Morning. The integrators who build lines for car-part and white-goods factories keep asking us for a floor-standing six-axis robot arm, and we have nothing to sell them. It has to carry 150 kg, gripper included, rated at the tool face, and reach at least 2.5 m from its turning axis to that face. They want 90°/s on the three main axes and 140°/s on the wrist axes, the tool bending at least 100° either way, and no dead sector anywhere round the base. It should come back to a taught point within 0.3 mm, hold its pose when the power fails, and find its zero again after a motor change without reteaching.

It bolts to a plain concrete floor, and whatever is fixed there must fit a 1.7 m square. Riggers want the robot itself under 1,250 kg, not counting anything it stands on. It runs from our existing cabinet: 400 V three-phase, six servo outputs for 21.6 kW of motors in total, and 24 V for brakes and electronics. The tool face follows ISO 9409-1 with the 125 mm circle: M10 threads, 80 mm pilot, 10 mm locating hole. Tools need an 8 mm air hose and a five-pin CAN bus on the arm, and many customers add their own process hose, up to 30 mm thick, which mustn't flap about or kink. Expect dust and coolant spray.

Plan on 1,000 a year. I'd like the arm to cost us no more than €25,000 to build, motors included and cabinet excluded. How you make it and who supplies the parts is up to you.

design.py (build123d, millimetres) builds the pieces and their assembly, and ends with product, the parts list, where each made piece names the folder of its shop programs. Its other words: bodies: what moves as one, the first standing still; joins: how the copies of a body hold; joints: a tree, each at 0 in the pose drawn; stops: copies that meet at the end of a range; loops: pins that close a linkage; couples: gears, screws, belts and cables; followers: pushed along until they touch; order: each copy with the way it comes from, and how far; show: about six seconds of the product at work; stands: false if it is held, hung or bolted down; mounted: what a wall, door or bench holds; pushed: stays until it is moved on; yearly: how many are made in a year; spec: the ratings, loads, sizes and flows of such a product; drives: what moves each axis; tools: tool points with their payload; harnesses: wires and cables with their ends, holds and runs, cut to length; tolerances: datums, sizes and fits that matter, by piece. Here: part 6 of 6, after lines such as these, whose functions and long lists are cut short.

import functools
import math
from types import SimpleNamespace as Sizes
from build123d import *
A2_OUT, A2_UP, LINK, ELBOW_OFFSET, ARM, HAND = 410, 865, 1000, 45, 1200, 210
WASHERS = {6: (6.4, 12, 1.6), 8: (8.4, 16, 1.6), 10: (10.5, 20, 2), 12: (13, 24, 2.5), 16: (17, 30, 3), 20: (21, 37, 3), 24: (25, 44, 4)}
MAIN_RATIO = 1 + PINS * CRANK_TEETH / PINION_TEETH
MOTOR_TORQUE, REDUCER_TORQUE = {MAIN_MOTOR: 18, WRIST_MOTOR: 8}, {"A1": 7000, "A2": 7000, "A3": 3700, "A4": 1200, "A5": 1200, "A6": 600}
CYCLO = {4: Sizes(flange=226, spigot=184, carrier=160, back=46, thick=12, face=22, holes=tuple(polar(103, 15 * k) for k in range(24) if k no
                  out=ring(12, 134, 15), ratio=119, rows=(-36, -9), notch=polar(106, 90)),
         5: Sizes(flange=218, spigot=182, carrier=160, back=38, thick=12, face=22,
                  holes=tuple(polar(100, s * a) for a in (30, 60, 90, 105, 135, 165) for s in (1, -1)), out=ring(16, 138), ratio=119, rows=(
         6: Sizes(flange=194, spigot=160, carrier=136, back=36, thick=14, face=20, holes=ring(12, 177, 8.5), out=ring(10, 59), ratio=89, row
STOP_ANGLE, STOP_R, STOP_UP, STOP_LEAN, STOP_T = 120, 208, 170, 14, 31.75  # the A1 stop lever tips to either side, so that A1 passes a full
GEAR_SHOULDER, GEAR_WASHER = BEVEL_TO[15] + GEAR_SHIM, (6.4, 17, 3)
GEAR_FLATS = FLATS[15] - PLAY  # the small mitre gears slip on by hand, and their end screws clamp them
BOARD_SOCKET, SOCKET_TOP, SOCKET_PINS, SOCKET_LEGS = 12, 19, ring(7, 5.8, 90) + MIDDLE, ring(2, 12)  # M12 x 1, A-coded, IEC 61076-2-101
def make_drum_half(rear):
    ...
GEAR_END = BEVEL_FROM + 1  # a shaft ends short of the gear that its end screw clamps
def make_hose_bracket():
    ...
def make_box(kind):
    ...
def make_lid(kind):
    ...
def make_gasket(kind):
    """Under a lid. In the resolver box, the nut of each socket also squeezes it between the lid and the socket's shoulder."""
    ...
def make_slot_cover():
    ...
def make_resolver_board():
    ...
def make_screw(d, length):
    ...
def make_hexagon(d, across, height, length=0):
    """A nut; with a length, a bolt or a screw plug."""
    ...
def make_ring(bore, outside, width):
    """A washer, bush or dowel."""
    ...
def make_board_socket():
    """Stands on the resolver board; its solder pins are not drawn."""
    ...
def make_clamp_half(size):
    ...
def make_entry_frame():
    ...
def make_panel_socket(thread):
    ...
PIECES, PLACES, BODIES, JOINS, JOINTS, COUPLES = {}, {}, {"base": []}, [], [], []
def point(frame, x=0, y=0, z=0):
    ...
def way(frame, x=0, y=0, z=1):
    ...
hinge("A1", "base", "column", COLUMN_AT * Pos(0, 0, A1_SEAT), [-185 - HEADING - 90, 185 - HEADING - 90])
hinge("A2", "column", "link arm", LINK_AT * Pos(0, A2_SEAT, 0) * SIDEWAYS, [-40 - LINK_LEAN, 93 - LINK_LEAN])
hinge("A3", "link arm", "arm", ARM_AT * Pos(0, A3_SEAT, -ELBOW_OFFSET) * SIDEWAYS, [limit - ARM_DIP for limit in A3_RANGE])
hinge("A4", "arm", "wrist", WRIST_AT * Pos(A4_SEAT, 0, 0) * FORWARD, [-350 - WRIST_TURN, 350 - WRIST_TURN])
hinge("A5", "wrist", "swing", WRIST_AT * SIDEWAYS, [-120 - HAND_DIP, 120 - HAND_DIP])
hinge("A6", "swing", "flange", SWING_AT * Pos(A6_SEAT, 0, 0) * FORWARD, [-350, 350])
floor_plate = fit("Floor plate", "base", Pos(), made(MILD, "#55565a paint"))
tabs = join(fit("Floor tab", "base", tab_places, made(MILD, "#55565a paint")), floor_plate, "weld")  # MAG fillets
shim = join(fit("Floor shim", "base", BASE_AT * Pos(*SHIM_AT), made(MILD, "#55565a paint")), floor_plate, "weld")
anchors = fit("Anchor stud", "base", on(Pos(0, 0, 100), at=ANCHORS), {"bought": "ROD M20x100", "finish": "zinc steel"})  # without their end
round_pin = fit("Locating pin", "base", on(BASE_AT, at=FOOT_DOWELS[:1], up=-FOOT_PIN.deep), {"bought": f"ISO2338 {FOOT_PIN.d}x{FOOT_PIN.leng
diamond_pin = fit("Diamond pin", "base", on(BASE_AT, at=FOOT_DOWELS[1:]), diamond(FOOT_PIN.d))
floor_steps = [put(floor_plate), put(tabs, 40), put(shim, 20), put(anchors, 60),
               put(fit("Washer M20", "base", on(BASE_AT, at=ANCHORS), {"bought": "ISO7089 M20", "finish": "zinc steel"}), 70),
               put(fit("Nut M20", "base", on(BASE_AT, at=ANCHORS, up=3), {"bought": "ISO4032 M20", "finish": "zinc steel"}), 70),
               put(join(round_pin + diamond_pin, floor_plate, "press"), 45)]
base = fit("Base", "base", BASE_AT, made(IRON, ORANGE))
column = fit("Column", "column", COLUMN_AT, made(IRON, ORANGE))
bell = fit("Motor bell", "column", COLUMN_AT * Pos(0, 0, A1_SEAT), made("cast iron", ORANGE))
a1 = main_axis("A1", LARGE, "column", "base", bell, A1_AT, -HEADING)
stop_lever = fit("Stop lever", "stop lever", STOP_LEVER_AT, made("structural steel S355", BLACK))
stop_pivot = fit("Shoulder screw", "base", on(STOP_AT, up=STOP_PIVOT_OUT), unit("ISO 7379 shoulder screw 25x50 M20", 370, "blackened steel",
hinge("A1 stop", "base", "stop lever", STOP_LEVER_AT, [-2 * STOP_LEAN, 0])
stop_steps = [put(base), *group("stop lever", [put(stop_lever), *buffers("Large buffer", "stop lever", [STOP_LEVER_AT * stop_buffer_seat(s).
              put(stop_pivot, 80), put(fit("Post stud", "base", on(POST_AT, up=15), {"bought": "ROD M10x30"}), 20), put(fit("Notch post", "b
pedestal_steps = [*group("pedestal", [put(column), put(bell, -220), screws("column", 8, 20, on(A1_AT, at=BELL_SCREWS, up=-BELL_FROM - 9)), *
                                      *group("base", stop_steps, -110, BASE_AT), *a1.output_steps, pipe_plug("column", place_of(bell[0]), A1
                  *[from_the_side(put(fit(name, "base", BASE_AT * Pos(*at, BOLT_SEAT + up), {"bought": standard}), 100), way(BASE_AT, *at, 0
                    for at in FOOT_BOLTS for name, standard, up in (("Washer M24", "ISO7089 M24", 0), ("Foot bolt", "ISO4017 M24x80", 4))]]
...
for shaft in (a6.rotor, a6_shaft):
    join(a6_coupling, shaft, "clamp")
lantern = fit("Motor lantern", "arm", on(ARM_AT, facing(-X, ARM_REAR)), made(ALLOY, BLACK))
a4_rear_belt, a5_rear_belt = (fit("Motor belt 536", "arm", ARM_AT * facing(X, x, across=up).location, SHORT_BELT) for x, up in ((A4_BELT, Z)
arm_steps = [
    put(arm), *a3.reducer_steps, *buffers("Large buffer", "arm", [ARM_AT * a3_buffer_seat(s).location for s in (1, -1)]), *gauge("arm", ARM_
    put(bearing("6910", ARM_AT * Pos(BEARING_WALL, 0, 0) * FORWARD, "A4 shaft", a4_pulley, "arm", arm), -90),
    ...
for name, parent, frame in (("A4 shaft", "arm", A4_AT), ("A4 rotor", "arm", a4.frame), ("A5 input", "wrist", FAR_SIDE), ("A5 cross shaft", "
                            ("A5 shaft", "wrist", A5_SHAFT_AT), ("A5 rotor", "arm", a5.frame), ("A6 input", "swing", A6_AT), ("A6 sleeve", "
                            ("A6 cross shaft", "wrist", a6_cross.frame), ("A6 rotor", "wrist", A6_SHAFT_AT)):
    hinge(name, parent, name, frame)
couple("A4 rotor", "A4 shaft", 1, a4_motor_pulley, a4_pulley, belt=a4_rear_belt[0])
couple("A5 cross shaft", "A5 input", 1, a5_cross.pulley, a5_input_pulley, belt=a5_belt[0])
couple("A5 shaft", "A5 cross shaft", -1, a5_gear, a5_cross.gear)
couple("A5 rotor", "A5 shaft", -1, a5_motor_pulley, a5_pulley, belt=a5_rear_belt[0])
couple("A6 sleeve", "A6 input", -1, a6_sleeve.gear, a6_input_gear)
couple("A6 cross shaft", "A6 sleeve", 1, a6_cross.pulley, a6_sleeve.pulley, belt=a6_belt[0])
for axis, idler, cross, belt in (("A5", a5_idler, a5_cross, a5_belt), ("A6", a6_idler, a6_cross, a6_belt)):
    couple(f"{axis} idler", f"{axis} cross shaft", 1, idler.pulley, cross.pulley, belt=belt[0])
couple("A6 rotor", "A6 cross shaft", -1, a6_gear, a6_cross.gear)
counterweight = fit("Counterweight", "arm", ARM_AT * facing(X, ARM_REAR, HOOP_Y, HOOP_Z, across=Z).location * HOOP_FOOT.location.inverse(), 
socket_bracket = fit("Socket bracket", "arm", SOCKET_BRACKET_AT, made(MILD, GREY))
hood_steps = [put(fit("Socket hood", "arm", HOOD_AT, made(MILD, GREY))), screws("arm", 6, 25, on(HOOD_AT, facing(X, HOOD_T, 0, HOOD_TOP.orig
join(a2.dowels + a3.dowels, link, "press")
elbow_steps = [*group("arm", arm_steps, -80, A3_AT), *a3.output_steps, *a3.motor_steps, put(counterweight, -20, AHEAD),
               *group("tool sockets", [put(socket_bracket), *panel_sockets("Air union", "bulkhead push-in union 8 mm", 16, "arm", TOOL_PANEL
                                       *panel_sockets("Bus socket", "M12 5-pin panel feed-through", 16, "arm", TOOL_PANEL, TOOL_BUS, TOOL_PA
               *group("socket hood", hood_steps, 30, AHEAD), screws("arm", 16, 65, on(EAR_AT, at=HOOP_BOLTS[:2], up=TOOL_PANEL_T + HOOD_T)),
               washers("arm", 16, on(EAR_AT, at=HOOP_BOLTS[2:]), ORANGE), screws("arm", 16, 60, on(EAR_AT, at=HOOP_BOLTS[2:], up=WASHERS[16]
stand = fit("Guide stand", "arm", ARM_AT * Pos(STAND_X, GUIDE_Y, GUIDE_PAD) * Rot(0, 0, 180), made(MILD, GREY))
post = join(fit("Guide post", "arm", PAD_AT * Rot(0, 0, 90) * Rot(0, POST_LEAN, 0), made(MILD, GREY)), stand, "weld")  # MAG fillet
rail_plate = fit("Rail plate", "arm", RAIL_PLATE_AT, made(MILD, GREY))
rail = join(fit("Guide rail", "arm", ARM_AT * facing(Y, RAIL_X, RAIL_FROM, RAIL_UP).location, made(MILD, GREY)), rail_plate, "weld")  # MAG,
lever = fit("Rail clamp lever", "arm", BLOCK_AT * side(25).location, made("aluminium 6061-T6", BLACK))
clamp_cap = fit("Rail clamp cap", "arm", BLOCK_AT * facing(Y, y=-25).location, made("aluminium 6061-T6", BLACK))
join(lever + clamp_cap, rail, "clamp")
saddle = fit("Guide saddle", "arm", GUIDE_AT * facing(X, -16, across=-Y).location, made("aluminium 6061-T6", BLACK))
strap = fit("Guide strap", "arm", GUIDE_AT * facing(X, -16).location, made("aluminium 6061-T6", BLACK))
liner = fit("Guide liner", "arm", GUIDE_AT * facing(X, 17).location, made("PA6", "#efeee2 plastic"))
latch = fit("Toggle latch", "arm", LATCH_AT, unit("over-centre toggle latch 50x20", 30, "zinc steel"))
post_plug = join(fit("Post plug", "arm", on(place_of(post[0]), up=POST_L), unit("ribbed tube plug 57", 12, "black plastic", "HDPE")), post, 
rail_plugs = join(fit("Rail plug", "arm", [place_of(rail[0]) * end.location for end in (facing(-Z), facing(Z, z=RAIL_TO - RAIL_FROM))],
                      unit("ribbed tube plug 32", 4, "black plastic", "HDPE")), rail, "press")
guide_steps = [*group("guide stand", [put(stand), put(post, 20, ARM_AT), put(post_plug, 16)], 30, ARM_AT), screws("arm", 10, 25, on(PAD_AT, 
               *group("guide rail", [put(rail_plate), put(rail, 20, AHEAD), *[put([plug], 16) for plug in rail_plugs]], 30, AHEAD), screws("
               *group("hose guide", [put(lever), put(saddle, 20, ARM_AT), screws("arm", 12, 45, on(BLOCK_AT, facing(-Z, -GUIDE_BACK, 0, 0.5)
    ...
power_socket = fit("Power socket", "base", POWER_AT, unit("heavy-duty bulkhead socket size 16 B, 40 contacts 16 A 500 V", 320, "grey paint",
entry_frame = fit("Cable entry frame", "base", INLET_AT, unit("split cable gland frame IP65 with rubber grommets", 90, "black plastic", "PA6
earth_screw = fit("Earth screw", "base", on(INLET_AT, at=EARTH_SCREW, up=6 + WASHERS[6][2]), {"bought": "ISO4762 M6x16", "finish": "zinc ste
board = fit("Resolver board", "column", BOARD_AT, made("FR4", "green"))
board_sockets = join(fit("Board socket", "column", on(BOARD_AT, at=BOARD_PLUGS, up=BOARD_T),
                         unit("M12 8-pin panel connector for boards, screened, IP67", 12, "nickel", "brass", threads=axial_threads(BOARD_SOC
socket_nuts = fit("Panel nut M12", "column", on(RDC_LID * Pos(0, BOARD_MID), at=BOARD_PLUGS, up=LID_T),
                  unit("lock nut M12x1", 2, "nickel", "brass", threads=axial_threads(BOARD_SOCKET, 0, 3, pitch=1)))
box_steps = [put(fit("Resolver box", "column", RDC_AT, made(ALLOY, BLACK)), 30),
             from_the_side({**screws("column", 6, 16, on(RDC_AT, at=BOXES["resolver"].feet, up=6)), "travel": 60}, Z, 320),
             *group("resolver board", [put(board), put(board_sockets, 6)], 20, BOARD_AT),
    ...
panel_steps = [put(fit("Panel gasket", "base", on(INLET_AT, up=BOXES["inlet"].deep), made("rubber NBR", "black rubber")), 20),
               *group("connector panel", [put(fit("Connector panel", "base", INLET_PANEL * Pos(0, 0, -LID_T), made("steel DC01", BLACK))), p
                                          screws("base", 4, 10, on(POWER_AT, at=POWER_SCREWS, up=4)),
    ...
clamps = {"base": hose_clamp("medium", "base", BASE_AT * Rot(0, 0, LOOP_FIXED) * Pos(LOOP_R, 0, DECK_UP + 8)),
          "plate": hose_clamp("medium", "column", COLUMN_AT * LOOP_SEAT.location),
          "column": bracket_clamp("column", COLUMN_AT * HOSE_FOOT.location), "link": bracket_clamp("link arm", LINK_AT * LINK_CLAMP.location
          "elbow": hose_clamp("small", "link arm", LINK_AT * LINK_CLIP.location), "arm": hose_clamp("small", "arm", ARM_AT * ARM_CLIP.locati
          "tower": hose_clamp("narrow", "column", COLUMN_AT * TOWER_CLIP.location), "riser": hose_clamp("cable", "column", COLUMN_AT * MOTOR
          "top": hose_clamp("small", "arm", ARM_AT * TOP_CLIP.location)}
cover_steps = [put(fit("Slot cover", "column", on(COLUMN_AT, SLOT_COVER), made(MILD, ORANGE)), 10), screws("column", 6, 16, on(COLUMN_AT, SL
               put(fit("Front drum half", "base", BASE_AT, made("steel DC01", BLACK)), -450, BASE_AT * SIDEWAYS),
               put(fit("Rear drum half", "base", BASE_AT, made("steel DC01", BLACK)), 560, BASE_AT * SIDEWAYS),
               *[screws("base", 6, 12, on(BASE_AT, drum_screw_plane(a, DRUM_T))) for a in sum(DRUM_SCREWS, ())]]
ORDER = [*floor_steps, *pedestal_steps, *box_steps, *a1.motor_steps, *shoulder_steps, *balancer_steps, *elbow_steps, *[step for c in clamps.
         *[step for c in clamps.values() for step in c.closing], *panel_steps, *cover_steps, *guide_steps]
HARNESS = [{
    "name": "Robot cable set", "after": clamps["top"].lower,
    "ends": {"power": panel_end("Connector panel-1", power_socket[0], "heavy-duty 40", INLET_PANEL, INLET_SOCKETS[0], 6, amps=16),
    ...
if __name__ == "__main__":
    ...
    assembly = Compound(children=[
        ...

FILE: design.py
        *[at * make_entry_frame() for at in PLACES["Cable entry frame"]],  # Cable entry frame
        *[at * make_screw(6, 16) for at in PLACES["Earth screw"]],  # Earth screw
        *[at * make_box("resolver") for at in PLACES["Resolver box"]],  # Resolver box
        *[at * make_resolver_board() for at in PLACES["Resolver board"]],  # Resolver board
        *[at * make_board_socket() for at in PLACES["Board socket"]],  # Board socket
        *[at * make_hexagon(BOARD_SOCKET, 15, 3) for at in PLACES["Panel nut M12"]],  # Panel nut M12
        *[at * make_screw(3, 8) for at in PLACES["Screw M3x8"]],  # Screw M3x8
        *[at * make_gasket("resolver") for at in PLACES["Resolver gasket"]],  # Resolver gasket
        *[at * make_lid("resolver") for at in PLACES["Resolver lid"]],  # Resolver lid
        *[at * make_screw(5, 12) for at in PLACES["Screw M5x12"]],  # Screw M5x12
        *[at * make_box("inlet") for at in PLACES["Connector box"]],  # Connector box
        *[at * make_screw(4, 20) for at in PLACES["Screw M4x20"]],  # Screw M4x20
        *[at * make_ring(*WASHERS[6]) for at in PLACES["Washer M6"]],  # Washer M6
        *[at * make_gasket("inlet") for at in PLACES["Panel gasket"]],  # Panel gasket
        *[at * make_lid("inlet") for at in PLACES["Connector panel"]],  # Connector panel
        *[at * make_screw(4, 10) for at in PLACES["Screw M4x10"]],  # Screw M4x10
        *[at * make_hexagon(4, 7, 3.2) for at in PLACES["Nut M4"]],  # Nut M4
        *[at * make_panel_socket(25) for at in PLACES["Data socket"]],  # Data socket
        *[at * make_hexagon(25, 30, 4) for at in PLACES["Panel nut M25"]],  # Panel nut M25
        *[at * make_clamp_half("medium") for at in PLACES["Medium clamp half"]],  # Medium clamp half
        *[at * make_screw(6, 75) for at in PLACES["Screw M6x75"]],  # Screw M6x75
        *[at * make_hose_bracket() for at in PLACES["Hose bracket"]],  # Hose bracket
        *[at * make_clamp_half("large") for at in PLACES["Large clamp half"]],  # Large clamp half
        *[at * make_screw(6, 100) for at in PLACES["Screw M6x100"]],  # Screw M6x100
        *[at * make_clamp_half("small") for at in PLACES["Small clamp half"]],  # Small clamp half
        *[at * make_screw(6, 70) for at in PLACES["Screw M6x70"]],  # Screw M6x70
        *[at * make_clamp_half("narrow") for at in PLACES["Narrow clamp half"]],  # Narrow clamp half
        *[at * make_screw(6, 40) for at in PLACES["Screw M6x40"]],  # Screw M6x40
        *[at * make_clamp_half("cable") for at in PLACES["Cable clamp half"]],  # Cable clamp half
        *[at * make_screw(6, 35) for at in PLACES["Screw M6x35"]],  # Screw M6x35
        *[at * make_slot_cover() for at in PLACES["Slot cover"]],  # Slot cover
        *[at * make_drum_half(False) for at in PLACES["Front drum half"]],  # Front drum half
        *[at * make_drum_half(True) for at in PLACES["Rear drum half"]],  # Rear drum half
        *[at * make_screw(6, 12) for at in PLACES["Screw M6x12"]],  # Screw M6x12
    ])


def drive(joint, source, ratio, speed, **more):
    """For seconds, a motor gives 3 times its rated torque and a reducer bears 2.5 times its own; the lower counts."""
    given, borne = MOTOR_TORQUE[source.size] * ratio * EFFICIENCY, REDUCER_TORQUE[joint]
    return {"joint": joint, "by": source.stator + source.rotor, "rated": round(min(given, borne)), "peak": round(min(3 * given, 2.5 * borne)), "speed": speed, "brake": True, **more}


EFFICIENCY = 0.85

product = {
    "name": "Six-axis industrial robot arm",
    "yearly": 1000,
    "pieces": PIECES,
    "bodies": BODIES,
    "joins": JOINS,
    "joints": JOINTS,
    "couples": COUPLES,
    "stops": [{"joint": "A1 stop", "at": at, "between": [f"Large buffer-{n}", base[0]]} for n, at in ((1, -2 * STOP_LEAN), (2, 0))],
    "followers": [{"joint": "A1 stop", "between": [stop_lever[0], column[0]], "pushed": True}],
    "loops": [{"between": ["piston", "link arm"], "at": point(pin_places[1], z=JOURNAL), "axis": way(pin_places[1])}],
    # At full reach A2 carries 7500 Nm. The counterbalance takes most of it, so that its motor is no larger than the others.
    "drives": [drive("A1", a1, MAIN_RATIO, 100), drive("A2", a2, MAIN_RATIO, 100), drive("A3", a3, MAIN_RATIO, 100),
               drive("A4", a4, CYCLO[4].ratio, 156), drive("A5", a5, CYCLO[5].ratio, 171, **{"with": "A4"}),
               drive("A6", a6, CYCLO[6].ratio, 241, **{"with": "A4"})],  # the A6 motor turns with A5 as well
    "tools": [{"on": flange[0], "at": point(OUTWARD, z=HAND), "payload_kg": 150}],
    "tolerances": {shaft: {"features": [{"at": [0, way * GEAR_FLATS / 2, (GEAR_END + GEAR_SHOULDER) / 2], "place": 0.02} for way in (1, -1)]}
                   for shaft in ("A6 input shaft", "A6 drive shaft")},
    "order": ORDER,
    "harnesses": HARNESS,
    "stands": False,
    "mounted": floor_plate + anchors,
    "spec": {"grams": 1130000 + 485000, "volts": 400, "watts": 21600, "mates": [[flange[0], "PCD 125"]],
             "loads": [{"in": tube[0], "bar": 135}]},
    "show": [{"move": {"A1": -35, "A2": 35, "A3": 10, "A4": 0, "A5": 44, "A6": 0}, "seconds": 1.3},
             {"move": {"A1": -10, "A2": -5, "A3": -10, "A5": 104, "A6": 90}, "seconds": 1},
             {"move": {"A1": 85, "A2": 30, "A3": -25, "A4": 90, "A5": -45, "A6": -180}, "seconds": 1.8},
             {"move": {"A1": 70, "A2": -30, "A3": 40, "A4": 30, "A5": -20, "A6": -90}, "seconds": 1.1},
             {"move": {"A1": 0, "A2": 0, "A3": 0, "A4": 0, "A5": 0, "A6": 0}, "seconds": 1.3}],
}
